**Compressed air filter regulator, G 3/8**

**Who needs it and why**
Machine builders and workshops take air from a wet, dirty, unsteady main. Their valves, cylinders and tools need it clean and at a steady pressure. One unit ahead of each machine should do both jobs.

**What it must do**
- Take supply up to 16 bar and hold any outlet pressure from 0.5 to 10 bar, the range of our customers' equipment.
- Pass 1,500 l/min (free air) from 8 bar to a 6 bar setting, with the outlet falling by 1 bar at most.
- Shift the outlet by less than 0.3 bar when supply falls from 10 to 6 bar.
- Let the outlet fall when the setting is turned down, even if no air is being used.
- Set by hand with 1.5 N m or less, show the pressure, and keep the setting when knocked.
- Filter to 40 µm. Hold 40 ml of water, visible from outside, drained by hand under pressure.
- Change the filter without tools, with the unit left in the pipe.

**What it must fit**
- Two in-line ISO 228 G 3/8 ports, for male threads up to 12 mm long.
- A G 1/4 gauge that can face the user whichever way the air runs.
- Customers' brackets: an M22 x 1.5 neck, with bracket and nut stacking to 8 mm.
- 75 mm wide, 115 mm deep, 300 mm high; 1.5 kg.

**Safety and surroundings**
- Pressure walls hold three times 16 bar.
- Indoors, -10 to 60 °C, away from solvents.

**Business**
- 20,000 a year, at a factory cost of €13 or less with gauge.
- We make small pneumatic components. Two people assemble the whole volume at one bench, about 10 minutes a unit, with hand tools and a small press.

## Design

**One column between two ports**

The width settles the layout. A filter beside a regulator means two bodies in the pipe. With G 3/8 ports at both ends each body needs about 60 mm, so the pair takes 120 mm against 75 allowed. I stack them: filter below, ports in the middle, regulator above. The body is 60 mm across its port faces, and air drops from the inlet into the bowl, rises through the filter and meets the valve on the way to the outlet.

Two loads size most of the unit. At 16 bar the bowl's seal, 49.4 mm across, pushes down with 1.6 x 1,917 = 3.07 kN. At 10 bar the pressure-sensing area pushes up against the setting spring, and the user's hand has to supply that force.

**Sensing the outlet without friction**

A piston could sense the outlet, but its ring drags. With an area near 680 mm², 1 bar is worth 68 N, so 20 N of drag would cost 0.3 bar each way. I choose a diaphragm of 0.8 mm nitrile rubber on 0.3 mm woven polyester. A roll between its plate and the chamber wall gives it 4 mm of travel: 3 for the valve and 1 for relief.

A larger diaphragm would hold pressure more closely, but at 20 mm effective radius the spring would need 1,277 N, and with friction of 0.2 the M10 x 1 spindle would need about 1.6 N m. The smaller one needs 680 N plus 20 N from the valve spring. My range spring has 3.6 mm wire and 50 N/mm. At the spindle's stop, with the valve shut, it gives 50 x (46.2 - 31.5) = 735 N, or about 10.5 bar. The thread then takes 0.92 N m, and the ball tip brings it to about 1 N m.

The spindle's fine thread holds itself and a locknut jams it on the neck. The spindle's collar stops on that locknut, which limits the setting. The tip presses in the dimple of a pressed steel rest, so the spring doesn't turn with it.

**A valve that ignores the supply**

The throat is 12 mm with a 4.9 mm stem through it, leaving 94 mm². A plain poppet of that size would feel a 4 bar supply change as 0.4 x 113 = 45 N, a shift of 0.7 bar. So I balance it. A passage in the stem leads outlet pressure under the poppet, whose O-ring slides in a 12 mm bore. The seat's land runs from 12 to 13.3 mm; if it seals at the outer edge, 26 mm² stay unbalanced, which is 10 N or 0.15 bar.

The stem's flat tip closes a 1.5 mm hole in the middle of the diaphragm. When the setting is turned down, the diaphragm lifts off the tip and air leaves through the bonnet's vent. The excess must first overcome the valve spring's 20 N, about 0.3 bar, plus friction.

**Water, and a bowl that can be seen through**

Sixteen slanted vanes spin the incoming air so that drops reach the wall. A baffle under the element keeps the water below it calm. Between the baffle and the bowl's rounded foot the bowl holds about 50 ml.

A metal bowl would need a sight glass and more seals, which the cost aim doesn't favour. I mould the bowl in clear polycarbonate with a 3.4 mm wall: 1.6 x 37.6 / (2 x 3.4) = 8.8 MPa at 16 bar. A thread cut in it would put notches in the loaded plastic. Instead its flange has a plain 45° cone, held by a zinc ring nut with an M55 x 1.5 thread and ribs for the hand.

Solvents crack polycarbonate, and a bare bowl would throw its pieces at the user. So a guard of 0.8 mm steel surrounds it, its flared rim caught between the bowl's cone and the ring nut. The ring nut's thread, 53.4 mm at its crests, must pass over that rim. Covering the bowl's whole cone would make the rim 53.6 mm across, so it is trimmed to 52.5 mm, which still laps the ring nut's 48.6 mm lip by 1.95 mm all round. If the bowl's foot broke off at 16 bar, it would push on the guard with 1.6 x 1,576 = 2.5 kN, about 30 MPa in the 83 mm² of steel between the windows. Bending at the guard's floor and flared rim will be higher and must be worked out. Eight windows, 5 mm wide and 60 mm high, leave the water in sight.

Nothing stops someone undoing the ring nut under pressure, and a whole thread would let the air past only slowly. Four slots cast across the body's thread give it a way out. The bowl's O-ring is clear of its bore after 3.2 mm, about two turns, while 5.3 mm of thread still holds the bowl. The slots leave 1.4 mm of wall round the seal: 1.6 x 24.7 / 1.4 = 28 MPa at 16 bar.

The bowl fills from a sprue on its axis, so it has no weld line. The gate's disc is drilled out where the drain goes. The brass drain opens in two and a half turns, anticlockwise like a tap, which takes a left-hand thread because the stem rises to open.

**Making 20,000 at the price**

Milling the body from bar would waste metal, and straight drills can't reach the curved room that leads inlet air round the valve. Die-cast zinc gives that room directly. It asks for draft, a slide in each of the four ports and 0.5 mm of stock on the main seats. Only faces, seats, bores and threads are machined. Coring also saves mass: a solid body of this outline would weigh 107 cm³ x 6.6 = 0.7 kg, nearly half the allowance. Bonnet and ring nut are die-cast too.

The valve guide, deflector and baffle are moulded acetal; handwheel and drain knob are PA6. The guide's nose and seal bore are turned in one chucking, since they centre the poppet on its seat. Spindle, stems, poppet, relief seat and drain housing are turned from brass bar. Plate and rest are pressed steel; the guard is deep-drawn steel, then pierced. I buy the gauge, 40 µm element, O-rings, plug, bonnet screws and knob nut.

**Closing it on a bench**

1. Press the stem into the poppet and fit the rings. Insert the valve and its spring from below, then the guide with its deflector, the element and the baffle.
2. Stake relief seat, diaphragm and plate together and lay them in the body. Add range spring, rest and bonnet. The spring is slack here, with 0.3 mm left above the rest, so nobody holds it down while driving the four M5 screws.
3. Run the locknut up the spindle and screw it in.
4. Build the drain into the bowl; fit bowl, guard and ring nut.
5. Seal in the gauge, fit the plug, and test for leaks, range and relief.

**Check against the brief**

- Outlet 0.5 to 10 bar: to be tested. The calculated margin at the top is only 5%, and it rests on the estimated diaphragm area. If it falls short, the spindle's collar must sit higher.
- Flow: to be tested. The springs cost (50 + 4) / 68 = 0.8 bar for each mm of lift. I estimate 1,900 l/min at 1 bar drop, after seal friction. This steep droop is the price of a small diaphragm.
- Supply swing: to be tested; 0.15 bar calculated, before friction. Both sliding seals must stay greased.
- Falling when turned down: provided by the relief, to be tested.
- Setting: about 1 N m calculated, to be tested. Reading: met, with a 0 to 16 bar gauge. Holding when knocked: to be tested; the locknut must be tightened.
- Filter: met, as the element is bought to 40 µm. Water: met, about 50 ml, visible through the guard's windows. Draining under pressure: to be tested.
- Filter change: met; ring nut and baffle undo by hand.
- Pipe ports: met, with 12.5 mm of full thread.
- Gauge facing: met, with G 1/4 ports front and rear. Moving the gauge means breaking and renewing its thread sealant.
- Bracket: met. The neck is 11 mm high, and the spindle screws out to let the bracket on.
- Size: met. It is 63.8 mm wide at the ring nut, 100.7 deep from gauge window to plug, and 271.9 high with the spring slack.
- Mass: to be weighed.
- Three times 16 bar: to be tested by bursting. The bowl's plain wall would see 26.5 MPa, against about 60 at yield in new, cool polycarbonate; its flange and drilled foot, with heat and creep, are still to be worked out. The ring nut's thread relief is the place to watch, with an estimated local peak of 69 MPa at 16 bar. Three times that is 207 MPa, close to die-cast zinc's yield of about 220 before any heat, so the wall there must be thickened.
- Temperature: to be tested at both ends.
- Cost: not costed; pieces, tooling and bench time must be added up against the €13. Cast and moulded shapes, few machined faces and bought standard pieces serve it.
- Bench time: to be tested.

Two safeguards must be tested before release. Bowls must be burst inside the guard, to show that it holds the pieces; slivers narrower than 5 mm can still pass its windows, which must be narrowed if any get out. The ring nut must be undone under pressure on a rig, to show that the slots let the air out in time. With the main on they can only warn, by the hiss: air keeps coming, and someone who goes on turning can still free the bowl under pressure. So the line must be vented first. Since the design doesn't enforce that, the hazard stays open: the ring nut needs a catch against undoing under pressure, which isn't in the model yet.

design.py (build123d, millimetres) builds the pieces and their assembly, and ends with product, the parts list, where each made piece names the folder of its shop programs. Its other words: bodies: what moves as one, the first standing still; joins: how the copies of a body hold; joints: a tree, each at 0 in the pose drawn; after: joints that move first; holds_by: the pair that keeps a setting, or hand, or load; stops: copies that meet at the end of a range; followers: pushed along until they touch; springs: their two ends; order: each copy with the way it comes from, and how far; show: about six seconds of the product at work; stands: false if it is held, hung or bolted down; mounted: what a wall, door or bench holds; comes_out: pulls right out; bends: pressed aside as the other moves; yearly: how many are made in a year; spec: the ratings, loads, sizes and flows of such a product. Part 1 of 2:

FILE: design.py
"""Compressed air filter regulator, G 3/8, 0.5 to 10 bar. Air enters at -x and leaves at +x."""
from math import cos, radians, sin, tan

from build123d import *


# Heights above the drain's tip
BOWL_Z, RING_Z, AXIS_Z, WHEEL_Z, HEIGHT = 17, 112.4, 146, 243, 266.4

# Casting and moulding
STOCK, BORE_STOCK, DRAFT, DEEP_DRAFT, CORE_DRAFT = 0.5, 0.3, 0.6, 1.4, 2
SLOPE, CORE_SLOPE = tan(radians(DRAFT)), tan(radians(CORE_DRAFT))

# Body, from the port axis
BODY_R, PORT_FACE, LINE_BOSS_R = 28, 30, 12.5
BODY_TOP, BODY_BOTTOM, GAUGE_BOSS_R = 17, -26.5, 10.5
BOSS_FOOT = -11.5
LINE_D, LINE_DRILL = 16.66, 15.25  # ISO 228 G 3/8
GAUGE_D, GAUGE_DRILL = 13.16, 11.8  # ISO 228 G 1/4, front and rear
PORT_PITCH, PORT_THREAD, PORT_DEPTH, PORT_CHAMFER = 1.337, 15.4, 17.5, 0.2  # 12.5 of full thread, then the tap's lead
ARROW_Z, ARROW_L, ARROW_W, ARROW_H = 13.8, 16, 4, 0.8  # shows the way of flow above both gauge ports
SKIRT_D, SKIRT_PITCH, SKIRT_TOP = 55, 1.5, -16.5  # M55 x 1.5
RELIEF_W, RELIEF_DEPTH, LEAD_IN = 2.5, 1.1, 0.3  # thread reliefs, and chamfers that rubber passes
BLEEDS, BLEED_R, BLEED_W = 4, 26.1, 4  # slots that let the air out when the ring nut is undone under pressure
GLAND_D, GLAND_H, REGISTER_D, REGISTER_H = 49.4, 4, 46.3, 6  # takes the bowl
GLAND_MOUTH_D, GLAND_LEAD = 50.5, 1.5  # opens wider than the bowl's O-ring
COLUMN_R, COLUMN_Z, PORT_WALL, INLET_WALL_X = 14, -23, 2, 17.4
GALLERY_R, GALLERY_TOP_R, GALLERY_TOP = 22.9, 18.6, 8
SAVER_R, SAVER_ANGLE, SAVER_W, SAVER_DEPTH, SAVER_PIN_L = 24, 26, 4.2, 7, 13  # cored under the bonnet
MOAT_R, MOAT_LEG, MOAT_W, MOAT_DEPTH = 9.4, 4.8, 3.2, 15  # leads outlet pressure to the gauge ports
GUIDE_D, GUIDE_PITCH, GUIDE_THREAD, GUIDE_BORED = 24, 1, 8, 10.5  # M24 x 1
SEAT_Z, THROAT_D, THROAT_TOP, STEM_BORE = -10, 12, 5, 5
OUTLET_D, OUTLET_L, TAPPING_D, TAPPING_L, SENSE_D, SENSE_X = 13, 26.5, 3, 20.5, 2.5, 11.5  # passages
CHAMBER_R, RECESS_D, RECESS_H = 17, 40, 2.1  # takes the diaphragm and the bonnet's pilot
SCREW_D, SCREW_L, SCREW_CIRCLE, SCREWS = 5, 14, 47, 4
SCREW_DRILL, SCREW_THREAD, SCREW_DEPTH = 4.2, 10.5, 12.5

# Bonnet, from its joint with the body
FLANGE_H, CONE_R, CONE_TOP_R, CONE_H, BONNET_H = 5, 16.6, 14.6, 52.5, 63.5
NECK_D, NECK_PITCH = 22, 1.5  # ISO 261 M22 x 1.5, for a bracket or panel nut
CAGE_R, ROOF_R, ROOF_H, VENT_D, VENT_H = 12.6, 11.9, 49.5, 2.5, 14
PILOT_D, PILOT_EDGE = 39.9, 0.8  # centres the bonnet and clamps the diaphragm's rim

# Setting
SPINDLE_D, SPINDLE_PITCH, LOCKNUT_AF, LOCKNUT_H = 10, 1, 15, 4.5  # M10 x 1
SPINDLE_L, TIP_R, TIP_L, COLLAR_D, KNURL_L, KEY_D = 63, 3.9, 5.5, 12, 15, 10
SPINDLE_RELIEF_D, SPINDLE_RELIEF_W = 8.6, 2
TRAVEL_IN, TRAVEL_OUT = 9, 5.5  # to the stop at 10.5 bar, and back to a slack spring
WHEEL_R, WHEEL_H, PAD_R = 28, 21.5, 21
PANELS, PANEL_ANGLE, PANEL_H, PANEL_DEPTH = 12, 20, 17.5, 0.9
WHEEL_HUB_R, WEBS, WEB_T, WEB_H = 8.5, 6, 1.4, 12
REST_D, REST_T, DIMPLE_R, DIMPLE_BEND, DIMPLE_ANGLE = 23.2, 2, 5.7, 4, 60  # the dimple centres the spring
RANGE_SPRING = dict(wire=3.6, outer=22, active_coils=5.5, free_length=46.2, fitted_length=43.5)  # 50 N/mm

# Diaphragm and valve
STROKE, LIFT, SEAT_BITE = 3, 1, 0.1  # the bite of both seats into their rubber
DIAPHRAGM_D, DIAPHRAGM_HOLE, DIAPHRAGM_T, PLY_T, CLAMPED_T = 39.6, 12.2, 1.1, 0.3, 0.9
DISH, ROLL_R, ROLL_W, ROLL_APEX, ROLL_BEND = 2, 15, 4.8, 6.3, 1.9
BEAD_R, BEAD_W, BEAD_H = 18.3, 1.1, 1  # keys the diaphragm's rim into the body
PLATE_D, PLATE_T, PLATE_H, PLATE_BEND, PLATE_HOLE = 26.4, 1.2, 3.5, 1.2, 7.1
HUB_D, HUB_T, HUB_STEP_D, RELIEF_D = 18, 1.5, 12, 1.5
POCKET_D, POCKET_H, RELIEF_SEAL_T, RELIEF_SEAL_BORE = 6, 1.6, 1, 1.8
RIVET_D, RIVET_BORE, RIVET_HEAD_D, RIVET_HEAD_H = 7, 5, 8.6, 0.9
STEM_D, STEM_PIN_D, STEM_GROOVE_Z, STEM_GROOVE_W, PRESS = 4.9, 3, 19, 1.5, 0.03
POPPET_D, POPPET_T, POPPET_L, PISTON_D, PISTON_BORE = 16, 3.5, 12, 11.9, 7
SEAL_BORE, SEAL_STEP, BALANCE_D, BALANCE_Z = 9, 0.9, 1.2, 2
PISTON_GROOVE_Z, GROOVE_W = -10.7, 2
VALVE_SPRING = dict(wire=0.9, outer=6.5, active_coils=8, free_length=19.4, fitted_length=11.5)  # 20 N shut

# Filter
GUIDE_H, GUIDE_AF, GUIDE_FLANGE, GUIDE_HEXAGON_H, GUIDE_FLOOR, GUIDE_INLET_R = 6, 24, 2, 5, 1.8, 7.85
NOSE_D, NOSE_H, CUP_R, CUP_LEAD, GUIDE_STOCK = 22.85, 9.5, 7.6, 1.2, 0.2  # the nose centres the cup in the body
POST_D, POST_PITCH, POST_L, POST_THREAD = 6, 1, 27, 14  # M6
GUIDE_RIBS, GUIDE_RIB_R = 3, 8.9
DEFLECTOR_R, VANES, VANE_R, VANE_H, VANE_W = 14, 16, 19, 3, 1.4
ELEMENT_D, ELEMENT_BORE, ELEMENT_L = 19, 14, 22
BAFFLE_R, BAFFLE_TOP_R, BAFFLE_H = 11.8, 8, 5
SLEEVE_R, SLEEVE_H, SLEEVE_THREAD = 4.5, 17, 14
BOWL_R, BOWL_WALL, BOWL_ROUND_H, BOWL_FOOT_R, BOWL_FLOOR = 22.2, 3.4, 18.5, 10.5, 5
BOWL_DOME_WALL, BOWL_FLAT_R, BOWL_FLOOR_BLEND = 4.1, 11.7, 3
BOWL_FLANGE_D, BOWL_FLANGE_H, BOWL_BLEND = 52.5, 6, 4  # its underside is a cone of 45 degrees
SPIGOT_D, SPIGOT_H, BOWL_STEP_H = 46, 5.5, 1.2  # the step holds the O-ring past the gland's lead-in
GUARD_R, GUARD_T, GUARD_BEND, GUARD_HOLE_R = 22.4, 0.8, 10, 11.7  # the hole passes the drain knob
GUARD_SLOTS, GUARD_SLOT_W, GUARD_SLOT_L, GUARD_SLOT_Z = 8, 5, 60, 42  # windows on the water
RING_R, RING_H, BAND_R, BAND_Z, RIBS, RIB_R = 31, 16.6, 31.9, 13.6, 16, 1.6
RING_LIP_D, RING_RELIEF_D, RING_THREAD_Z, RING_BLEND = 48.6, 55.4, 7.1, 1.2

# Drain
DRAIN_D, DRAIN_PITCH, DRAIN_L, DRAIN_NUT_AF, DRAIN_NUT_H = 14, 1, 12.5, 19, 3.5  # M14 x 1
DRAIN_FLANGE_D, DRAIN_FLANGE_H, DRAIN_TOP = 25, 2.3, 3
DRAIN_KEY_D, DRAIN_KEY_AF, DRAIN_RELIEF_D, DRAIN_RELIEF_W = 16, 14.2, 12.6, 2  # a collar with two flats
BOWL_GATE_T, BOWL_HOLE_D, BOWL_HOLE_H = 2, 16.5, 2.2  # the bowl fills through a disc, which is drilled away
DRAIN_BORE, DRAIN_BORE_L, DRAIN_SEAT_D, DRAIN_SEAT_H, DRAIN_RECESS_D, DRAIN_LIFT = 6.2, 8.2, 7.6, 1.2, 9.5, 2.5
COCK_HEAD_D, COCK_HEAD_H, SLOT_W, SLOT_DEPTH = 8.5, 3, 1.5, 1.5
COCK_D, COCK_PITCH, COCK_THREAD_Z, COCK_NECK_D, COCK_KNURL = 6, 1, -7.5, 4.6, 4.8  # M6 left hand
COCK_BORE, COCK_HOLE_D, COCK_LAND = 2.2, 1.8, 0.7
TAIL_D, TAIL_PITCH, TAIL_L, TAIL_THREAD = 4, 0.7, 4, 3.3  # M4
KNOB_WEB, KNOB_NUT_AF, KNOB_NUT_H = 2, 7, 2  # a nut keeps the knob on the stem's straight knurl
KNOB_R, KNOB_H, KNOB_NECK_R, KNOB_TOP, FLUTES = 11.1, 6, 4.3, 10, 40

# Gauge, from the end of its thread
GAUGE_THREAD, GAUGE_IN, PLUG_L = 13, 12.3, 8
CASE_R, CASE_BACK, CASE_FRONT, RIM_R, BEZEL_R, WINDOW_R = 27.3, 21, 49, 27.8, 26.3, 24.7
DIAL_R, DIAL_Z, DIAL_T, SCALE_R, SCALE_BAR, SCALE_START, SCALE_ANGLE = 24, 46, 0.5, 16.5, 16, 225, 270
DIAL_SCREW_R, DIAL_SCREWS = 0.8, [(-4, -13.5), (4, -13.5)]

# O-rings: bore, cord. All are fitted with silicone grease
BOWL_RING, PISTON_RING, STEM_RING, PLUG_RING = (SPIGOT_D, 2), (9.3, 1.5), (3.3, 1), (13, 1.5)
DRAIN_RING, COCK_RING, GLAND_RING = (18.5, 1.5), (4, 1.5), (4.5, 1)
PISTON_ROOT = 9.35
SQUEEZED = 0.8

# Worked out
JOINT_Z = AXIS_Z + BODY_TOP
NECK_Z = JOINT_Z + BONNET_H
PILOT_H = RECESS_H - CLAMPED_T
PLATE_Z = JOINT_Z - PILOT_H - DISH
HUB_Z = PLATE_Z - CLAMPED_T - HUB_T
CHAMBER_FLOOR = HUB_Z - AXIS_Z
RIVET_Z = HUB_T + CLAMPED_T + PLATE_T
RELIEF_SEAL_Z = HUB_Z + POCKET_H - RELIEF_SEAL_T
SPRING_Z = PLATE_Z + PLATE_T
REST_Z = SPRING_Z + RANGE_SPRING["fitted_length"]
DIMPLE_DEPTH = DIMPLE_R * tan(radians(DIMPLE_ANGLE)) - DIMPLE_BEND * (1 / cos(radians(DIMPLE_ANGLE)) - 1)
SPINDLE_Z = REST_Z + REST_T - DIMPLE_DEPTH
COLLAR_Z = NECK_Z + LOCKNUT_H + TRAVEL_IN - SPINDLE_Z
VALVE_Z = AXIS_Z + SEAT_Z - STROKE
STEM_L = RELIEF_SEAL_Z + SEAT_BITE - VALVE_Z
GUIDE_Z = AXIS_Z + COLUMN_Z
GUIDE_FOOT = -VANE_H - GUIDE_FLANGE - GUIDE_HEXAGON_H
CUP_Z = VALVE_Z - POPPET_T - VALVE_SPRING["fitted_length"]
ELEMENT_Z = GUIDE_Z + GUIDE_FOOT - ELEMENT_L
BOWL_H = AXIS_Z + BODY_BOTTOM - BOWL_FLANGE_H - BOWL_Z
RING_CONE_R = BOWL_R + 2 * GUARD_T * sin(radians(45)) + RING_Z - BOWL_Z - BOWL_H
DRAIN_Z = BOWL_Z + BOWL_FLOOR
DRAIN_GLAND = SQUEEZED * DRAIN_RING[1]
DRAIN_STOP = KNOB_TOP + DRAIN_LIFT - DRAIN_Z
COCK_Z = DRAIN_Z + DRAIN_TOP
COCK_HOLE_Z = -GROOVE_W - COCK_LAND - GROOVE_W / 2
COCK_GLAND_Z = COCK_HOLE_Z - GROOVE_W / 2 - COCK_LAND - STEM_GROOVE_W / 2
COCK_GROOVES = {  # root, middle, width
    "seat ring groove": (COCK_RING[0], -GROOVE_W / 2, GROOVE_W),
    "waterway": (COCK_NECK_D, COCK_HOLE_Z, GROOVE_W),
    "gland ring groove": (GLAND_RING[0], COCK_GLAND_Z, STEM_GROOVE_W),
}
COCK_SHOULDER = KNOB_TOP - COCK_Z
COCK_TIP = COCK_SHOULDER - COCK_KNURL - TAIL_L
SCREW_PLACES = [place.position for place in PolarLocations(SCREW_CIRCLE / 2, SCREWS, 45)]
PORTS = {  # way out, thread, tap drill, boss radius
    "outlet": ((1, 0, 0), LINE_D, LINE_DRILL, LINE_BOSS_R),
    "inlet": ((-1, 0, 0), LINE_D, LINE_DRILL, LINE_BOSS_R),
    "front": ((0, -1, 0), GAUGE_D, GAUGE_DRILL, GAUGE_BOSS_R),
    "rear": ((0, 1, 0), GAUGE_D, GAUGE_DRILL, GAUGE_BOSS_R),
}
UP, DOWN = (Align.CENTER, Align.CENTER, Align.MIN), (Align.CENTER, Align.CENTER, Align.MAX)


def section(*corners):
    """Half section in the XZ plane, from corners (r, z) or (r, z, fillet radius)."""
    with BuildSketch(Plane.XZ) as sketch:
        Polygon(*[corner[:2] for corner in corners], align=None)
        for r, z, radius in (corner for corner in corners if len(corner) == 3):
            fillet(sketch.vertices().sort_by_distance((r, z, 0))[0], radius)
    return sketch.sketch


def port_plane(way, distance=PORT_FACE):
    """A plane square to a port's axis, its y upward."""
    return Plane(Vector(way) * distance, x_dir=(-way[1], way[0], 0), z_dir=way)


def port_core(name, beyond=2):
    """The tapered hole that is cast in a port."""
    way, _, drill, _ = PORTS[name]
    r, depth = drill / 2 - BORE_STOCK, 11 if name == "inlet" else PORT_DEPTH - STOCK
    with BuildPart() as core:
        revolve(section((0, beyond), (r + beyond * CORE_SLOPE, beyond), (r - depth * CORE_SLOPE, -depth, 0.5), (0, -depth)))
        if name == "outlet":
            Cone(OUTLET_D / 2 - 0.7, OUTLET_D / 2, PORT_FACE - THROAT_D / 2 - 1, align=DOWN)
    return port_plane(way).location * core.part


def arch(r, drop):
    """A half round whose sides run on, with one degree of draft, to y = -drop."""
    foot = r / cos(radians(1)) + drop * tan(radians(1))
    with BuildSketch() as outline:
        with BuildLine():
            crown = CenterArc((0, 0), r, 1, 178)
            Polyline(crown @ 1, (-foot, -drop), (foot, -drop), crown @ 0)
        make_face()
    return outline.sketch


def flow_arrow(side):
    """A raised arrow toward the outlet, on the front (side -1) or the rear (side 1)."""
    tip, barb = ARROW_L / 2, ARROW_W / 2
    with BuildPart() as arrow:
        with BuildSketch(Plane((0, side * (BODY_R + ARROW_H), ARROW_Z), x_dir=(1, 0, 0), z_dir=(0, -side, 0))):
            Polygon((tip, 0.2), (tip / 3, barb), (tip / 3, barb / 3), (-tip, barb / 3),
                    (-tip, -barb / 3), (tip / 3, -barb / 3), (tip / 3, -barb), (tip, -0.2), align=None)
        extrude(amount=3 * ARROW_H)
        draft(arrow.faces().sort_by(Axis.Y)[1:-1], Plane((0, side * (BODY_R + ARROW_H), 0), z_dir=(0, side, 0)), 5)
    return arrow.part


def inlet_gallery():
    """The room round the valve column and between the ports, which leads the inlet down to the bowl"""
    bottom = BODY_BOTTOM - STOCK
    with BuildPart() as gallery:
        revolve(section((COLUMN_R - 0.1, bottom), (GALLERY_R, bottom), (GALLERY_R - 0.55, 1.5), (GALLERY_TOP_R + 0.2, 4),
                        (GALLERY_TOP_R, GALLERY_TOP), (COLUMN_R + 0.8, GALLERY_TOP)))
        with BuildSketch(Plane.XZ):
            add(arch(GAUGE_D / 2 + PORT_WALL, BODY_TOP), rotation=180)
        extrude(amount=BODY_R, both=True, mode=Mode.SUBTRACT)
        with BuildSketch(port_plane((1, 0, 0), 0), port_plane((-1, 0, 0), INLET_WALL_X).rotated((0, DEEP_DRAFT, 0))):
            add(arch(LINE_D / 2 + PORT_WALL, BODY_TOP), rotation=180)
        extrude(amount=BODY_R, mode=Mode.SUBTRACT)
        fillet([edge for edge in gallery.edges() if edge.bounding_box().min.Z > BOSS_FOOT], 0.5)
    return gallery.part


def body_casting():
    top, bottom, widest = BODY_TOP + STOCK, BODY_BOTTOM - STOCK, BODY_R + 0.3
    ledge, groove, recess = top - RECESS_H, BODY_TOP - RECESS_H - BEAD_H, RECESS_D / 2 - BORE_STOCK
    chamber, throat = (GUIDE_D - GUIDE_PITCH) / 2 - BORE_STOCK, THROAT_D / 2 - BORE_STOCK
    with BuildPart() as body:
        for way, _, _, r in PORTS.values():
            with BuildSketch(port_plane(way, PORT_FACE + 0.7)):
                add(arch(r, -BOSS_FOOT))
            boss = extrude(amount=-10, mode=Mode.PRIVATE).solid()
            outward = Axis((0, 0, 0), way)
            boss = boss.draft([boss.faces().sort_by(outward)[-1]], Plane.XY.offset(BOSS_FOOT), 1)
            add(boss.fillet(1.2, boss.faces().sort_by(outward)[-1].edges().sort_by(Axis.Z)[1:]))
        revolve(section((0, BOSS_FOOT), (widest, BOSS_FOOT), (BODY_R, top), (0, top)))
        fillet([edge for edge in body.edges(Select.NEW) if edge.center().Z > BOSS_FOOT + 1], 0.6)
        revolve(section((0, bottom), (BODY_R, bottom), (widest, BOSS_FOOT), (0, BOSS_FOOT)))
        add([flow_arrow(side) for side in (-1, 1)])
        # Valve chamber, raised seat and throat
        revolve(section(
            (0, bottom), (COLUMN_R + 1, bottom), (COLUMN_R + 1, COLUMN_Z - STOCK), (chamber, COLUMN_Z - STOCK),
            (chamber - 0.5, SEAT_Z + 1.5, 1), (throat + 2, SEAT_Z + 1.5, 0.5), (throat + 0.6, SEAT_Z - STOCK),
            (throat, SEAT_Z - STOCK), (throat - 0.5, THROAT_TOP - STOCK, 0.5), (0, THROAT_TOP - STOCK),
        ), mode=Mode.SUBTRACT)
        add(inlet_gallery(), mode=Mode.SUBTRACT)
        add([port_core(name) for name in PORTS], mode=Mode.SUBTRACT)
        # Diaphragm chamber, groove for the bead, metal savers, moat and leads for the screws
        revolve(section(
            (0, CHAMBER_FLOOR), (CHAMBER_R - 0.3, CHAMBER_FLOOR, 1), (CHAMBER_R - 0.1, ledge), (BEAD_R - 0.2, ledge),
            (BEAD_R - 0.1, groove, 0.4), (recess - 0.15, groove, 0.4), (recess, top), (0, top),
        ), mode=Mode.SUBTRACT)
        with BuildSketch(Plane.XY.offset(top)):
            with PolarLocations(0, SCREWS):
                SlotArc(Edge.make_circle(SAVER_R, start_angle=-SAVER_ANGLE, end_angle=SAVER_ANGLE), SAVER_W)
        extrude(amount=-SAVER_DEPTH, taper=CORE_DRAFT, mode=Mode.SUBTRACT)
        fillet(body.edges(Select.LAST).group_by(Axis.Z)[0], 0.35)
        for start in (-SAVER_ANGLE, SAVER_ANGLE):
            with Locations((0, 0, top)), PolarLocations(SAVER_R, SCREWS, start):
                Cone(1.25, 1.7, SAVER_PIN_L, align=DOWN, mode=Mode.SUBTRACT)
        with BuildSketch(Plane.XY.offset(CHAMBER_FLOOR)):
            with BuildLine(mode=Mode.PRIVATE) as horseshoe:
                bow = CenterArc((0, 0), MOAT_R, 90, 180)
                for end in (0, 1):
                    Line(bow @ end, bow @ end + (MOAT_LEG, 0))
            SlotArc(horseshoe.wire(), MOAT_W)
        extrude(amount=-MOAT_DEPTH, taper=DEEP_DRAFT, mode=Mode.SUBTRACT)
        fillet(body.edges(Select.LAST).group_by(Axis.Z)[0], 0.6)
        with Locations([place + (0, 0, top) for place in SCREW_PLACES]):
            Cone(1.45, 1.85, SCREW_THREAD, align=DOWN, mode=Mode.SUBTRACT)
        # Slots across the ring nut's thread, up into its relief
        with BuildSketch(Plane.XY.offset(bottom)):
            with PolarLocations(BLEED_R, BLEEDS, 45):
                Rectangle(4, BLEED_W, align=(Align.MIN, Align.CENTER))
        extrude(amount=SKIRT_TOP - 1 - bottom, taper=DRAFT, mode=Mode.SUBTRACT)
    return body.part


def make_body():
    skirt, gland, register = SKIRT_D / 2, GLAND_D / 2, REGISTER_D / 2
    root, recess, below, above = skirt - RELIEF_DEPTH, BODY_TOP - RECESS_H, BODY_BOTTOM - 1, BODY_TOP + 1
    with BuildPart() as body:
        add(body_casting())
        # Ring nut thread, bowl register and O-ring gland
        revolve(section(
            (BODY_R + 1, below), (BODY_R + 1, SKIRT_TOP), (root, SKIRT_TOP), (root, SKIRT_TOP - RELIEF_W),
            (skirt, SKIRT_TOP - RELIEF_W), (skirt, BODY_BOTTOM + 1), (skirt - 1, BODY_BOTTOM),
            (GLAND_MOUTH_D / 2, BODY_BOTTOM), (gland, BODY_BOTTOM + GLAND_LEAD), (gland, BODY_BOTTOM + GLAND_H),
            (register, BODY_BOTTOM + GLAND_H), (register, BODY_BOTTOM + REGISTER_H),
            (register - 2, BODY_BOTTOM + REGISTER_H), (register - 2, COLUMN_Z), (0, COLUMN_Z), (0, below),
        ), mode=Mode.SUBTRACT)
        # Guide thread, seat, throat and stem bore
        with Locations(Plane((0, 0, COLUMN_Z), z_dir=(0, 0, -1))):
            CounterBoreHole((GUIDE_D - GUIDE_PITCH) / 2, GUIDE_D / 2, GUIDE_THREAD, GUIDE_BORED)
            CounterSinkHole(GUIDE_D / 2, GUIDE_D / 2 + PORT_CHAMFER, GUIDE_PITCH, 90)
            CounterBoreHole(THROAT_D / 2, POPPET_D / 2, SEAT_Z - COLUMN_Z, THROAT_TOP - COLUMN_Z)
        with Locations(Plane((0, 0, THROAT_TOP), z_dir=(0, 0, -1))):
            CounterSinkHole(STEM_BORE / 2, STEM_BORE / 2 + LEAD_IN, BODY_TOP, 60)
        # Joint face and diaphragm recess
        revolve(section(
            (0, above), (BODY_R + 1, above), (BODY_R + 1, BODY_TOP), (RECESS_D / 2, BODY_TOP),
            (RECESS_D / 2, recess), (CHAMBER_R + LEAD_IN, recess), (CHAMBER_R - LEAD_IN, recess - 2 * LEAD_IN), (0, recess),
        ), mode=Mode.SUBTRACT)
        for name, (way, thread, drill, _) in PORTS.items():
            with Locations(port_plane(way)):
                Cylinder(BODY_R, 2, align=UP, mode=Mode.SUBTRACT)
                CounterSinkHole(thread / 2, thread / 2 + PORT_CHAMFER, PORT_THREAD, 90)
                Hole(drill / 2, PORT_DEPTH)
                if name == "outlet":
                    Hole(OUTLET_D / 2, OUTLET_L)
                elif name != "inlet":
                    Hole(TAPPING_D / 2, TAPPING_L)
        with Locations([place + (0, 0, BODY_TOP) for place in SCREW_PLACES]):
            CounterBoreHole(SCREW_DRILL / 2, SCREW_D / 2, SCREW_THREAD, SCREW_DEPTH)
        with Locations((SENSE_X, 0, CHAMBER_FLOOR)):
            Hole(SENSE_D / 2, CHAMBER_FLOOR)
    return body.part


def bonnet_casting():
    top, bottom, stop = BONNET_H + STOCK, -PILOT_H - STOCK, PLATE_Z + PLATE_H + STROKE + LIFT - JOINT_Z
    neck, hole = NECK_D / 2 + BORE_STOCK, (SPINDLE_D - SPINDLE_PITCH) / 2 - BORE_STOCK
    with BuildPart() as bonnet:
        revolve(section(
            (CHAMBER_R, bottom), (PILOT_D / 2 + BORE_STOCK, bottom), (PILOT_D / 2 + BORE_STOCK + 0.1, -STOCK),
            (BODY_R, -STOCK), (BODY_R - 0.15, FLANGE_H, 0.8), (CONE_R, FLANGE_H, 1.2),
            (CONE_TOP_R, CONE_H, 1), (neck + 0.2, CONE_H, 0.4), (neck, top), (hole - 0.4, top), (hole, ROOF_H),
            (ROOF_R, ROOF_H, 0.4), (CAGE_R, stop), (PLATE_D / 2 + 1, stop, 0.5), (CHAMBER_R - 0.15, 1.8, 1),
        ))
        with Locations([place + (0, 0, -STOCK) for place in SCREW_PLACES]):
            Cone(2.95, 2.7, FLANGE_H + STOCK, align=UP, mode=Mode.SUBTRACT)
    return bonnet.part


def make_bonnet():
    neck, root = NECK_D / 2, NECK_D / 2 - RELIEF_DEPTH
    with BuildPart() as bonnet:
        add(bonnet_casting())
        revolve(section(
            (0, -PILOT_H - 1), (BODY_R + 1, -PILOT_H - 1), (BODY_R + 1, 0), (PILOT_D / 2, 0), (PILOT_D / 2, LEAD_IN - PILOT_H),
            (PILOT_D / 2 - LEAD_IN, -PILOT_H), (CHAMBER_R, -PILOT_H, PILOT_EDGE), (CHAMBER_R, 0), (0, 0),
        ), mode=Mode.SUBTRACT)
        # The neck's thread ends in a relief
        revolve(section(
            (0, BONNET_H), (neck - 1, BONNET_H), (neck, BONNET_H - 1), (neck, CONE_H + RELIEF_W),
            (root, CONE_H + RELIEF_W), (root, CONE_H), (neck + 1, CONE_H), (neck + 1, BONNET_H + 1), (0, BONNET_H + 1),
        ), mode=Mode.SUBTRACT)
        Hole(SPINDLE_D / 2)
        with BuildSketch(Plane((0, 0, VENT_H), z_dir=(0, 1, 0))):
            Circle(VENT_D / 2)
        extrude(amount=BODY_R, mode=Mode.SUBTRACT)
    return bonnet.part


def make_spindle():
    r, relief, collar, key = SPINDLE_D / 2, SPINDLE_RELIEF_D / 2, COLLAR_D / 2, SPINDLE_L - KNURL_L
    with BuildPart() as spindle:
        with BuildSketch(Plane.XZ):
            with BuildLine():
                RadiusArc((0, 0), (TIP_R, TIP_R), -TIP_R)
                # The plain collar stops on the locknut, and the handwheel's mould closes on it
                Polyline((TIP_R, TIP_R), (TIP_R, TIP_L), (r, TIP_L + r - TIP_R), (r, COLLAR_Z - SPINDLE_RELIEF_W),
                         (relief, COLLAR_Z - SPINDLE_RELIEF_W), (relief, COLLAR_Z), (collar, COLLAR_Z), (collar, key - RELIEF_W),
                         (KEY_D / 2, key - RELIEF_W), (KEY_D / 2, key), (collar, key), (collar, SPINDLE_L - 0.5),
                         (collar - 0.5, SPINDLE_L), (0, SPINDLE_L), (0, 0))
            make_face()
        revolve()
    return spindle.part


def make_handwheel():
    top, hub, wall = HEIGHT - WHEEL_Z, 0.5, 2.8
    inside = WHEEL_R - PANEL_DEPTH - 1.8
    with BuildPart() as wheel:
        revolve(section(
            (0, top), (PAD_R, top, 0.5), (PAD_R + 0.2, WHEEL_H), (WHEEL_R - 0.1, WHEEL_H, 3), (WHEEL_R, PANEL_H),
            (WHEEL_R - 0.2, 0), (inside, 0), (inside - 0.3, WHEEL_H - wall, 1), (PAD_R - 1, WHEEL_H - wall, 1),
            (PAD_R - 3, top - wall, 1), (WHEEL_HUB_R + 0.3, top - wall, 0.8), (WHEEL_HUB_R, hub), (0, hub),
        ))
        # Grip panels
        with BuildSketch():
            with PolarLocations(WHEEL_R, PANELS, 180 / PANELS):
                Rectangle(4, 2 * WHEEL_R * sin(radians(PANEL_ANGLE / 2)))
            Circle(WHEEL_R - PANEL_DEPTH, mode=Mode.SUBTRACT)
        extrude(amount=PANEL_H, taper=DRAFT, mode=Mode.SUBTRACT)
        # Webs from hub to rim
        with BuildSketch(Plane.XY.offset(top - wall + 0.2)):
            with PolarLocations((WHEEL_HUB_R + inside) / 2, WEBS):
                Rectangle(inside - WHEEL_HUB_R + 1, WEB_T)
        extrude(amount=-WEB_H, taper=DRAFT)
        with Locations((0, 0, SPINDLE_Z - WHEEL_Z)):
            add(make_spindle(), mode=Mode.SUBTRACT)
    return wheel.part


def hexagon_nut(d, across_flats, h):
    r = across_flats / 2 - 0.2
    bevel = 2 * tan(radians(30))
    with BuildPart() as nut:
        with BuildSketch():
            RegularPolygon(across_flats / 2, 6, major_radius=False)
        extrude(amount=h)
        revolve(section((d / 2, 0), (r, 0), (r + 2, bevel), (r + 2, h - bevel), (r, h), (d / 2, h)), mode=Mode.INTERSECT)
    return nut.part


def make_locknut():
    return hexagon_nut(SPINDLE_D, LOCKNUT_AF, LOCKNUT_H)


def make_drain_nut():
    with BuildPart() as nut:
        add(hexagon_nut(DRAIN_D, DRAIN_NUT_AF, DRAIN_NUT_H))
        # A plain collar reaches over the thread's relief to the housing's shoulder
        with BuildSketch(Plane.XY.offset(DRAIN_NUT_H)):
            Circle(DRAIN_KEY_D / 2)
            Circle(DRAIN_KEY_AF / 2, mode=Mode.SUBTRACT)
        extrude(amount=DRAIN_RELIEF_W)
    return nut.part


def make_knob_nut():
    return hexagon_nut(TAIL_D, KNOB_NUT_AF, KNOB_NUT_H)


def make_spring_rest():
    foot, tight = DIMPLE_R + REST_T * tan(radians(DIMPLE_ANGLE / 2)), REST_T / 2
    low = REST_T - DIMPLE_DEPTH
    with BuildPart() as rest:
        with BuildSketch(Plane.XZ):
            with BuildLine():
                for bend, rim, z, blend in ((DIMPLE_BEND, DIMPLE_R, REST_T, tight + REST_T), (DIMPLE_BEND + REST_T, foot, 0, tight)):
                    cup = CenterArc((0, low + DIMPLE_BEND), bend, -90, DIMPLE_ANGLE)
                    FilletPolyline(cup @ 1, (rim, z), (REST_D / 2, z), radius=blend)
                Line((0, low), (0, low - REST_T))
                Line((REST_D / 2, 0), (REST_D / 2, REST_T))
            make_face()
        revolve()
    return rest.part


def coil_spring(wire, outer, fitted_length, **_):
    with BuildPart() as spring:
        Cylinder(outer / 2, fitted_length, align=UP)
        Hole(outer / 2 - wire)
    return spring.part


def make_range_spring():
    return coil_spring(**RANGE_SPRING)


def make_valve_spring():
    return coil_spring(**VALVE_SPRING)


def make_diaphragm_plate():
    r, hole = PLATE_D / 2, PLATE_HOLE / 2
    with BuildPart() as plate:
        revolve(section((hole, 0), (r, 0, PLATE_BEND + PLATE_T), (r, PLATE_H), (r - PLATE_T, PLATE_H),
                        (r - PLATE_T, PLATE_T, PLATE_BEND), (hole, PLATE_T)))
    return plate.part


def diaphragm_layer(start, end, hole=DIAPHRAGM_HOLE / 2, rim=DIAPHRAGM_D / 2):
    """Half section of the diaphragm between two depths under its upper face."""
    above = section((0, 0), (ROLL_R - ROLL_W / 2, 0, PLATE_BEND + PLATE_T), (ROLL_R, ROLL_APEX, ROLL_BEND),
                    (ROLL_R + ROLL_W / 2, DISH, PILOT_EDGE), (BODY_R, DISH), (BODY_R, BODY_R), (0, BODY_R))
    with BuildSketch(Plane.XZ) as layer:
        face = Plane.XZ.to_local_coords(above)
        offset(face, end, mode=Mode.ADD)
        add(offset(face, start, mode=Mode.PRIVATE) if start else face, mode=Mode.SUBTRACT)
        with Locations((hole, 0)):
            Rectangle(rim - hole, BODY_R, align=(Align.MIN, Align.CENTER), mode=Mode.INTERSECT)
    return layer.sketch


def make_diaphragm_ply():
    # Woven polyester on the bonnet's side carries the pressure; the rubber is vulcanised to it
    with BuildPart() as ply:
        revolve(diaphragm_layer(0, PLY_T))
    return ply.part


def make_diaphragm():
    rim = DISH - DIAPHRAGM_T
    with BuildPart() as diaphragm:
        revolve(diaphragm_layer(PLY_T, DIAPHRAGM_T))
        revolve(section((BEAD_R, rim), (BEAD_R, rim - BEAD_H, 0.4), (BEAD_R + BEAD_W, rim - BEAD_H, 0.4), (BEAD_R + BEAD_W, rim)))
    return diaphragm.part


def make_relief_seat(head_d=RIVET_HEAD_D, head_h=RIVET_HEAD_H):
    step, top = HUB_T + CLAMPED_T, RIVET_Z + head_h
    with BuildPart() as seat:
        for d, h in ((HUB_D, HUB_T), (HUB_STEP_D, step), (RIVET_D, RIVET_Z)):
            Cylinder(d / 2, h, align=UP)
        with Locations((0, 0, RIVET_Z)):
            Cylinder(head_d / 2, head_h, align=UP)
        with Locations((0, 0, top)):
            CounterBoreHole(RELIEF_D / 2, RIVET_BORE / 2, head_h + PLATE_T / 2)
        # The relief seal is bonded into this pocket, whose mouth centres on the stem
        Cylinder(POCKET_D / 2, POCKET_H, align=UP, mode=Mode.SUBTRACT)
    return seat.part


def make_relief_seal():
    with BuildPart() as seal:
        Cylinder(POCKET_D / 2, RELIEF_SEAL_T, align=UP)
        Hole(RELIEF_SEAL_BORE / 2)
    return seal.part


def make_valve_stem():
    r, pin, root = STEM_D / 2, (STEM_PIN_D + PRESS) / 2, STEM_RING[0] / 2
    with BuildPart() as stem:
        revolve(section(
            (0, -POPPET_T), (pin - 0.2, -POPPET_T), (pin, 0.5 - POPPET_T), (pin, 0), (r, 0), (r, STEM_GROOVE_Z),
            (root, STEM_GROOVE_Z), (root, STEM_GROOVE_Z + STEM_GROOVE_W), (r, STEM_GROOVE_Z + STEM_GROOVE_W),
            (r, STEM_L, LEAD_IN), (0, STEM_L),
        ))
        # Balance passage, from the throat to the room under the poppet
        with Locations(Plane((0, 0, -POPPET_T), z_dir=(0, 0, -1))):
            Hole(BALANCE_D / 2, POPPET_T + BALANCE_Z + 1)
        with Locations((0, 0, BALANCE_Z)):
            Cylinder(BALANCE_D / 2, STEM_BORE, rotation=(0, 90, 0), mode=Mode.SUBTRACT)
    return stem.part


def make_poppet():
    r, root = PISTON_D / 2, PISTON_ROOT / 2
    with BuildPart() as poppet:
        revolve(section(
            (0, 0), (SEAL_BORE / 2, 0), (SEAL_BORE / 2, -SEAL_STEP), (POPPET_D / 2, -SEAL_STEP), (POPPET_D / 2, -POPPET_T),
            (r, -POPPET_T), (r, PISTON_GROOVE_Z + GROOVE_W), (root, PISTON_GROOVE_Z + GROOVE_W), (root, PISTON_GROOVE_Z),
            (r, PISTON_GROOVE_Z), (r, 0.3 - POPPET_L), (r - 0.3, -POPPET_L), (PISTON_BORE / 2, -POPPET_L),
            (PISTON_BORE / 2, -POPPET_T), (0, -POPPET_T),
        ))
        Hole(STEM_PIN_D / 2)
    return poppet.part


def make_poppet_seal():
    with BuildPart() as seal:
        Cylinder(POPPET_D / 2 - 0.3, SEAL_STEP + SEAT_BITE, align=UP)
        Hole(SEAL_BORE / 2)
    return seal.part


def make_valve_guide(stock=0):
    """stock: what the moulding has on its nose and in its cup, which are then turned true to each other."""
    r, nose, bore, floor, post = GUIDE_D / 2, NOSE_D / 2 + stock, THROAT_D / 2 - stock, CUP_Z - GUIDE_Z, POST_D / 2
    flange, sill, seat = -VANE_H - GUIDE_FLANGE, GUIDE_FOOT + GUIDE_FLOOR, ELEMENT_D / 2 + 0.1
    with BuildPart() as guide:
        with BuildSketch(Plane.XY.offset(flange)):
            RegularPolygon(GUIDE_AF / 2, 6, major_radius=False, rotation=30)
        extrude(amount=-GUIDE_HEXAGON_H, taper=DRAFT)
        # Flange that traps the deflector, thread, nose, and lip round the element
        revolve(section((0, flange), (DEFLECTOR_R, flange), (DEFLECTOR_R, -VANE_H), (r, -VANE_H), (r, GUIDE_H),
                        (nose, GUIDE_H + r - nose), (nose, NOSE_H - LEAD_IN), (nose - LEAD_IN, NOSE_H), (0, NOSE_H)))
        revolve(section((seat, GUIDE_FOOT), (seat + 0.1, GUIDE_FOOT - 1.5), (seat + 1.3, GUIDE_FOOT - 1.5), (seat + 1.4, GUIDE_FOOT)))
        revolve(section((0, GUIDE_FOOT), (GUIDE_INLET_R + 0.1, GUIDE_FOOT), (GUIDE_INLET_R, sill), (r - 2.05, sill, 0.6),
                        (r - 1.85, NOSE_H), (0, NOSE_H)), mode=Mode.SUBTRACT)
        # Cup for the poppet, and post for the baffle
        revolve(section(
            (1.1, -POST_L), (0.95, 10 - POST_L), (0, 10 - POST_L), (0, floor - 10.5), (1, floor - 10.5), (1.3, floor),
            (3.4, floor), (3.6, floor + 1), (bore - stock / 2, floor + 1), (bore, GUIDE_H - CUP_LEAD),
            (bore + 0.4, GUIDE_H), (CUP_R - 0.1, GUIDE_H), (CUP_R, floor + 1), (CUP_R - 0.1, floor - 1.2, 1),
            (post + 0.1, floor - 1.2, 2.5), (post, POST_THREAD - POST_L), (post, -POST_L),
        ))
        with BuildSketch(Plane.XY.offset(sill)):
            with PolarLocations(GUIDE_RIB_R, GUIDE_RIBS):
                Rectangle(3.2, 1.6)
        extrude(amount=GUIDE_H - 1 - sill, taper=DRAFT)
    return guide.part


def make_swirl_deflector():
    # The same either way up
    with BuildPart() as deflector:
        with BuildSketch(Plane.YZ.offset(DEFLECTOR_R - 1)):
            Polygon(((VANE_H - VANE_W) / 2, 0), (-(VANE_H + VANE_W) / 2, -VANE_H),
                    ((VANE_W - VANE_H) / 2, -VANE_H), ((VANE_H + VANE_W) / 2, 0), align=None)
        vane = extrude(amount=VANE_R - DEFLECTOR_R + 1, mode=Mode.PRIVATE)
        Cylinder(DEFLECTOR_R, VANE_H, align=DOWN)
        Hole(GUIDE_D / 2 + 0.1)
        with PolarLocations(0, VANES):
            add(vane)
    return deflector.part


def make_baffle():
    post, spigot, floor = POST_D / 2, ELEMENT_BORE / 2 - 0.1, SLEEVE_H - SLEEVE_THREAD
    with BuildPart() as baffle:
        revolve(section(
            (0, floor), (post, floor), (post, SLEEVE_H), (SLEEVE_R, SLEEVE_H), (SLEEVE_R + 0.2, 2.2, 0.6), (spigot - 0.1, 2.2),
            (spigot, 0), (BAFFLE_TOP_R, 0), (BAFFLE_R, 0.8 - BAFFLE_H), (BAFFLE_R, -BAFFLE_H), (BAFFLE_R - 1.6, -BAFFLE_H),
            (5.6, -0.3, 0.6), (2.5, -0.3, 0.6), (2.3, floor - 1.8, 0.6), (0, floor - 1.8),
        ))
    return baffle.part


def drain_key(play=0):
    """The outline of the drain housing's collar, or with play of its hole: a round with two flats."""
    with BuildSketch() as outline:
        Circle(DRAIN_KEY_D / 2 + play)
        Rectangle(2 * DRAIN_KEY_D, DRAIN_KEY_AF + 2 * play, mode=Mode.INTERSECT)
        if play:
            fillet([corner for corner in outline.vertices() if abs(corner.Y) > 1], 2.5)
    return outline.sketch


def bowl_moulding():
    low, flange, step, spigot = BOWL_R - 0.75, BOWL_FLANGE_D / 2, GLAND_D / 2 - 0.1, SPIGOT_D / 2
    shoulder = BOWL_H + BOWL_FLANGE_H
    top, ledge = shoulder + SPIGOT_H, shoulder + BOWL_STEP_H
    with BuildPart() as bowl:
        with BuildSketch(Plane.XZ) as wall:
            with BuildLine():
                side = Polyline(
                    (low, BOWL_ROUND_H), (BOWL_R, BOWL_H), (flange, BOWL_H + flange - BOWL_R), (flange, shoulder), (step, shoulder),
                    (step, ledge), (spigot, ledge), (spigot - 0.04, top - 0.8), (spigot - 0.3, top), (spigot - 2.5, top),
                    (BOWL_R - BOWL_WALL, BOWL_H), (low - BOWL_DOME_WALL, BOWL_ROUND_H))
                foot = Polyline((BOWL_FOOT_R, 0), (0, 0), (0, BOWL_FLOOR), (BOWL_FLAT_R, BOWL_FLOOR))
                TangentArc(side @ 0, foot @ 0, tangent=-(side % 0))
                TangentArc(side @ 1, foot @ 1, tangent=side % 1)
            make_face()
            for r, z, radius in ((BOWL_R, BOWL_H, BOWL_BLEND), (step, shoulder, 0.5), (spigot, ledge, 0.6),
                                 (BOWL_FLAT_R, BOWL_FLOOR, BOWL_FLOOR_BLEND)):
                fillet(wall.vertices().sort_by_distance((r, z, 0))[0], radius)
        revolve()
        with BuildSketch(Plane.XY.offset(BOWL_FLOOR)):
            add(drain_key(0.1))
        extrude(amount=BOWL_GATE_T - BOWL_FLOOR, mode=Mode.SUBTRACT)
    return bowl.part


def make_bowl():
    with BuildPart() as bowl:
        add(bowl_moulding())
        Cylinder(BOWL_HOLE_D / 2, BOWL_HOLE_H, align=UP, mode=Mode.SUBTRACT)
    return bowl.part


def make_bowl_guard():
    r, out = GUARD_R, GUARD_R + GUARD_T
    cone, edge = BOWL_H - BOWL_R, GUARD_T * sin(radians(45))
    rim = BOWL_FLANGE_D / 2 - edge  # no wider outside than the bowl's flange, to pass the ring nut's thread
    with BuildPart() as guard:
        # The flared rim lies on the bowl's cone
        revolve(section(
            (GUARD_HOLE_R, 0), (r, 0, GUARD_BEND), (r, cone + r, BOWL_BLEND), (rim, cone + rim), (rim + edge, cone + rim - edge),
            (out, cone + out - 2 * edge, BOWL_BLEND - GUARD_T), (out, -GUARD_T, GUARD_BEND + GUARD_T), (GUARD_HOLE_R, -GUARD_T),
        ))
        with BuildSketch(Plane.YZ):
            with Locations((0, GUARD_SLOT_Z)):
                SlotOverall(GUARD_SLOT_L, GUARD_SLOT_W, rotation=90)
        slot = extrude(amount=BODY_R, mode=Mode.PRIVATE)
        with PolarLocations(0, GUARD_SLOTS):
            add(slot, mode=Mode.SUBTRACT)
    return guard.part


def ring_nut_casting():
    bore, lip = (SKIRT_D - SKIRT_PITCH) / 2 - BORE_STOCK, RING_LIP_D / 2 - BORE_STOCK
    with BuildPart() as ring:
        revolve(section(
            (lip - 0.2, 0), (RING_R - 0.2, 0, 0.6), (RING_R, BAND_Z - 0.6), (BAND_R, BAND_Z), (BAND_R - 0.05, RING_H, 1.2),
            (bore, RING_H), (bore - 0.4, bore - RING_CONE_R + 0.1, 1), (lip, lip - RING_CONE_R + STOCK),
        ))
        rib = revolve(section((0, 0.8), (RIB_R - 0.2, 0.8, 1.3), (RIB_R, BAND_Z), (0, BAND_Z)), mode=Mode.PRIVATE)
        with PolarLocations(BAND_R - RIB_R - 0.05, RIBS):
            add(rib, rotation=(0, 0, 180))
    return ring.part


def make_ring_nut():
    r, lip, relief = SKIRT_D / 2, RING_LIP_D / 2, RING_RELIEF_D / 2
    with BuildPart() as ring:
        add(ring_nut_casting())
        # The bowl and its guard hang in a cone, which runs round into the thread's relief
        revolve(section((0, 0), (lip, 0), (lip, lip - RING_CONE_R), (relief, relief - RING_CONE_R, RING_BLEND),
                        (relief, RING_THREAD_Z), (r, RING_THREAD_Z), (r, RING_H), (0, RING_H)), mode=Mode.SUBTRACT)
    return ring.part


def make_drain_housing():
    r, flange, bore, recess = DRAIN_D / 2, DRAIN_FLANGE_D / 2, DRAIN_BORE / 2, DRAIN_RECESS_D / 2
    land, relief = DRAIN_RING[0] / 2, DRAIN_RELIEF_D / 2
    with BuildPart() as housing:
        # The collar's flats key it into the bowl; the nut locks on its shoulder and so spares the plastic
        extrude(drain_key(), amount=DRAIN_RELIEF_W - BOWL_FLOOR)
        # The bowl's pressure holds the O-ring against the land under the flange
        revolve(section(
            (0, -DRAIN_L), (r - 0.7, -DRAIN_L), (r, 0.7 - DRAIN_L), (r, -BOWL_FLOOR), (relief, -BOWL_FLOOR), (relief, 0), (land, 0),
            (land, DRAIN_GLAND), (flange, DRAIN_GLAND), (flange, DRAIN_FLANGE_H), (r, DRAIN_FLANGE_H),
            (r - 1.5, DRAIN_TOP), (0, DRAIN_TOP),
        ))
        revolve(section(
            (0, DRAIN_TOP), (DRAIN_SEAT_D / 2, DRAIN_TOP), (bore, DRAIN_TOP - DRAIN_SEAT_H), (bore, DRAIN_TOP - DRAIN_BORE_L),
            (COCK_D / 2, DRAIN_TOP - DRAIN_BORE_L), (COCK_D / 2, DRAIN_STOP), (recess, DRAIN_STOP), (recess, -DRAIN_L), (0, -DRAIN_L),
        ), mode=Mode.SUBTRACT)
    return housing.part


def make_drain_stem():
    r, neck, head, tail = COCK_D / 2, COCK_NECK_D / 2, COCK_HEAD_D / 2, TAIL_D / 2
    with BuildPart() as stem:
        revolve(section(
            (0, COCK_TIP), (tail - 0.4, COCK_TIP), (tail, COCK_TIP + 0.4), (tail, COCK_TIP + TAIL_L),
            (neck, COCK_TIP + TAIL_L + neck - tail), (neck, COCK_SHOULDER), (r, COCK_SHOULDER + r - neck), (r, 0),
            (head, 0), (head, COCK_HEAD_H, 1), (0, COCK_HEAD_H),
        ))
        with BuildSketch(Plane.XZ):
            for root, z, width in COCK_GROOVES.values():
                with Locations((root / 2, z)):
                    Rectangle(r, width, align=(Align.MIN, Align.CENTER))
        revolve(mode=Mode.SUBTRACT)
        with Locations(Plane((0, 0, COCK_TIP), z_dir=(0, 0, -1))):
            Hole(COCK_BORE / 2, COCK_HOLE_Z + 0.5 - COCK_TIP)
        with Locations((0, 0, COCK_HOLE_Z)):
            Cylinder(COCK_HOLE_D / 2, COCK_D, rotation=(0, 90, 0), mode=Mode.SUBTRACT)
        with Locations((0, 0, COCK_HEAD_H)):
            Box(2 * COCK_HEAD_D, SLOT_W, SLOT_DEPTH, align=DOWN, mode=Mode.SUBTRACT)
    return stem.part


def make_drain_knob():
    bore, seat = COCK_NECK_D / 2 - 0.04, KNOB_H - KNOB_WEB
    with BuildPart() as knob:
        revolve(section(
            (bore + 0.15, KNOB_TOP), (bore, KNOB_TOP - 0.6), (bore, seat), (KNOB_R - 2.3, seat, 0.6), (KNOB_R - 2.2, 0),
            (KNOB_R, 0), (KNOB_R - 0.1, KNOB_H, 0.8), (KNOB_NECK_R + 0.05, KNOB_H, 0.4), (KNOB_NECK_R, KNOB_TOP),
        ))
        with PolarLocations(KNOB_R + 0.2, FLUTES, 180 / FLUTES):
            Cone(0.5, 0.5 + KNOB_H * SLOPE, KNOB_H, align=UP, mode=Mode.SUBTRACT)
    return knob.part


def make_filter_element():
    with BuildPart() as element:
        Cylinder(ELEMENT_D / 2, ELEMENT_L, align=UP)
        Hole(ELEMENT_BORE / 2)
    return element.part


def make_o_ring(bore, cord):
    with BuildPart() as ring:
        Torus((bore + cord) / 2, cord / 2)
    return ring.part


def make_bonnet_screw():
    r = SCREW_D / 2
    with BuildPart() as screw:
        revolve(section((0, -SCREW_L), (r - 0.6, -SCREW_L), (r, 0.6 - SCREW_L), (r, 0), (4.75, 0), (4.75, 3.7, 2.2), (0, 3.7)))
        with BuildSketch(Plane.XZ, Plane.YZ):
            Polygon((-2.5, 3.7), (-0.6, 1), (0.6, 1), (2.5, 3.7), align=None)
        extrude(amount=0.5, both=True, mode=Mode.SUBTRACT)
    return screw.part


def make_blanking_plug():
    # Pneumatic plug G 1/4: collar 18 x 3, thread 8 long, key 6
    r, gland = GAUGE_D / 2, SQUEEZED * PLUG_RING[1]
    with BuildPart() as plug:
        revolve(section((0, -PLUG_L), (r, -PLUG_L), (r, gland), (8.4, gland), (8.4, 0), (9, 0), (9, 3, 0.5), (0, 3)))
        with BuildSketch(Plane.XY.offset(3)):
            RegularPolygon(3, 6, major_radius=False)
        extrude(amount=-6, mode=Mode.SUBTRACT)
    return plug.part


def make_gauge_socket():
    # EN 837-1 G 1/4 B with its spigot and a 14 square
    with BuildPart() as socket:
        Cylinder(GAUGE_D / 2, GAUGE_THREAD, align=UP)
        Cylinder(2.5, 2, align=DOWN)
        with Locations((0, 0, CASE_BACK)):
            Box(14, 14, CASE_BACK - GAUGE_THREAD, align=DOWN)
        Hole(1, GAUGE_THREAD)
    return socket.part


def make_gauge_case():
    # The gauge is a bought unit
    with BuildPart() as case:
        revolve(section(
            (0, CASE_BACK), (CASE_R, CASE_BACK, 1), (CASE_R, CASE_FRONT - 2), (RIM_R, CASE_FRONT - 2), (RIM_R, CASE_FRONT, 0.8),
            (BEZEL_R, CASE_FRONT), (BEZEL_R, DIAL_Z), (0.55, DIAL_Z), (0.55, DIAL_Z - 5), (0, DIAL_Z - 5),
        ))
        with Locations([(x, y, DIAL_Z) for x, y in DIAL_SCREWS]):
            Hole(DIAL_SCREW_R, 4)
    return case.part


def make_gauge_bezel():
    top = CASE_FRONT + 0.8 - DIAL_Z
    with BuildPart() as bezel:
        revolve(section((WINDOW_R, 0), (BEZEL_R, 0), (BEZEL_R, top, 0.9), (WINDOW_R, top, 0.5)))
    return bezel.part


def make_gauge_window():
    top = CASE_FRONT + 1 - DIAL_Z
    with BuildPart() as window:
        revolve(section((0, top), (WINDOW_R, top, 0.6), (WINDOW_R, 0), (DIAL_R, 0), (DIAL_R, top - 1), (0, top - 1)))
    return window.part


def make_gauge_dial():
    per_bar = SCALE_ANGLE / SCALE_BAR
    with BuildPart() as dial:
        Cylinder(DIAL_R, DIAL_T, align=UP)
        Hole(1.2)
        with Locations(DIAL_SCREWS):
            Hole(DIAL_SCREW_R + 0.1)
        # A tick for each bar outside the arc, and for each 10 psi inside it
        with BuildSketch():
            SlotArc(Edge.make_circle(SCALE_R, start_angle=SCALE_START - SCALE_ANGLE, end_angle=SCALE_START), 0.2)
            for count, step, side, short in ((SCALE_BAR + 1, per_bar, Align.MIN, 2), (24, per_bar / 1.45, Align.MAX, 1.2)):
                for k in range(count):
                    with PolarLocations(SCALE_R, 1, SCALE_START - k * step):
                        Rectangle(*((short, 0.3) if k % 5 else (2.8, 0.8)), align=(side, Align.CENTER))
        extrude(amount=DIAL_T, mode=Mode.SUBTRACT)
    return dial.part


def make_dial_screw():
    with BuildPart() as screw:
        revolve(section((0, -3), (DIAL_SCREW_R, -3), (DIAL_SCREW_R, 0), (1.6, 0), (1.6, 1, 0.7), (0, 1)))
        with Locations((0, 0, 1)):
            Box(1.8, 0.4, 1.2, mode=Mode.SUBTRACT)
            Box(0.4, 1.8, 1.2, mode=Mode.SUBTRACT)
    return screw.part


def make_gauge_pointer():
    with BuildPart() as pointer:
        with BuildSketch(Plane.XY.offset(1.7)):
            Polygon((0, -1.7), (20, -0.2), (20, 0.2), (0, 1.7), align=None)
            Polygon((0, -0.7), (0, 0.7), (-7.2, 3), (-7.8, 1.1), (-7.8, -1.1), (-7.2, -3), align=None)
            Circle(2.6)
        extrude(amount=0.4)
        revolve(section((0, -5), (0.5, -5), (0.5, 1), (1, 1), (1, 2.5, 0.3), (0, 2.5)))
    return pointer.part


def at(z, turn=0):
    return Location((0, 0, z), (0, 0, turn))

GAUGE = at(AXIS_Z) * port_plane(PORTS["front"][0], PORT_FACE - GAUGE_IN).location
PLUG = at(AXIS_Z) * port_plane(PORTS["rear"][0]).location

if __name__ == "__main__":
    bonnet_screw, dial_screw = make_bonnet_screw(), make_dial_screw()
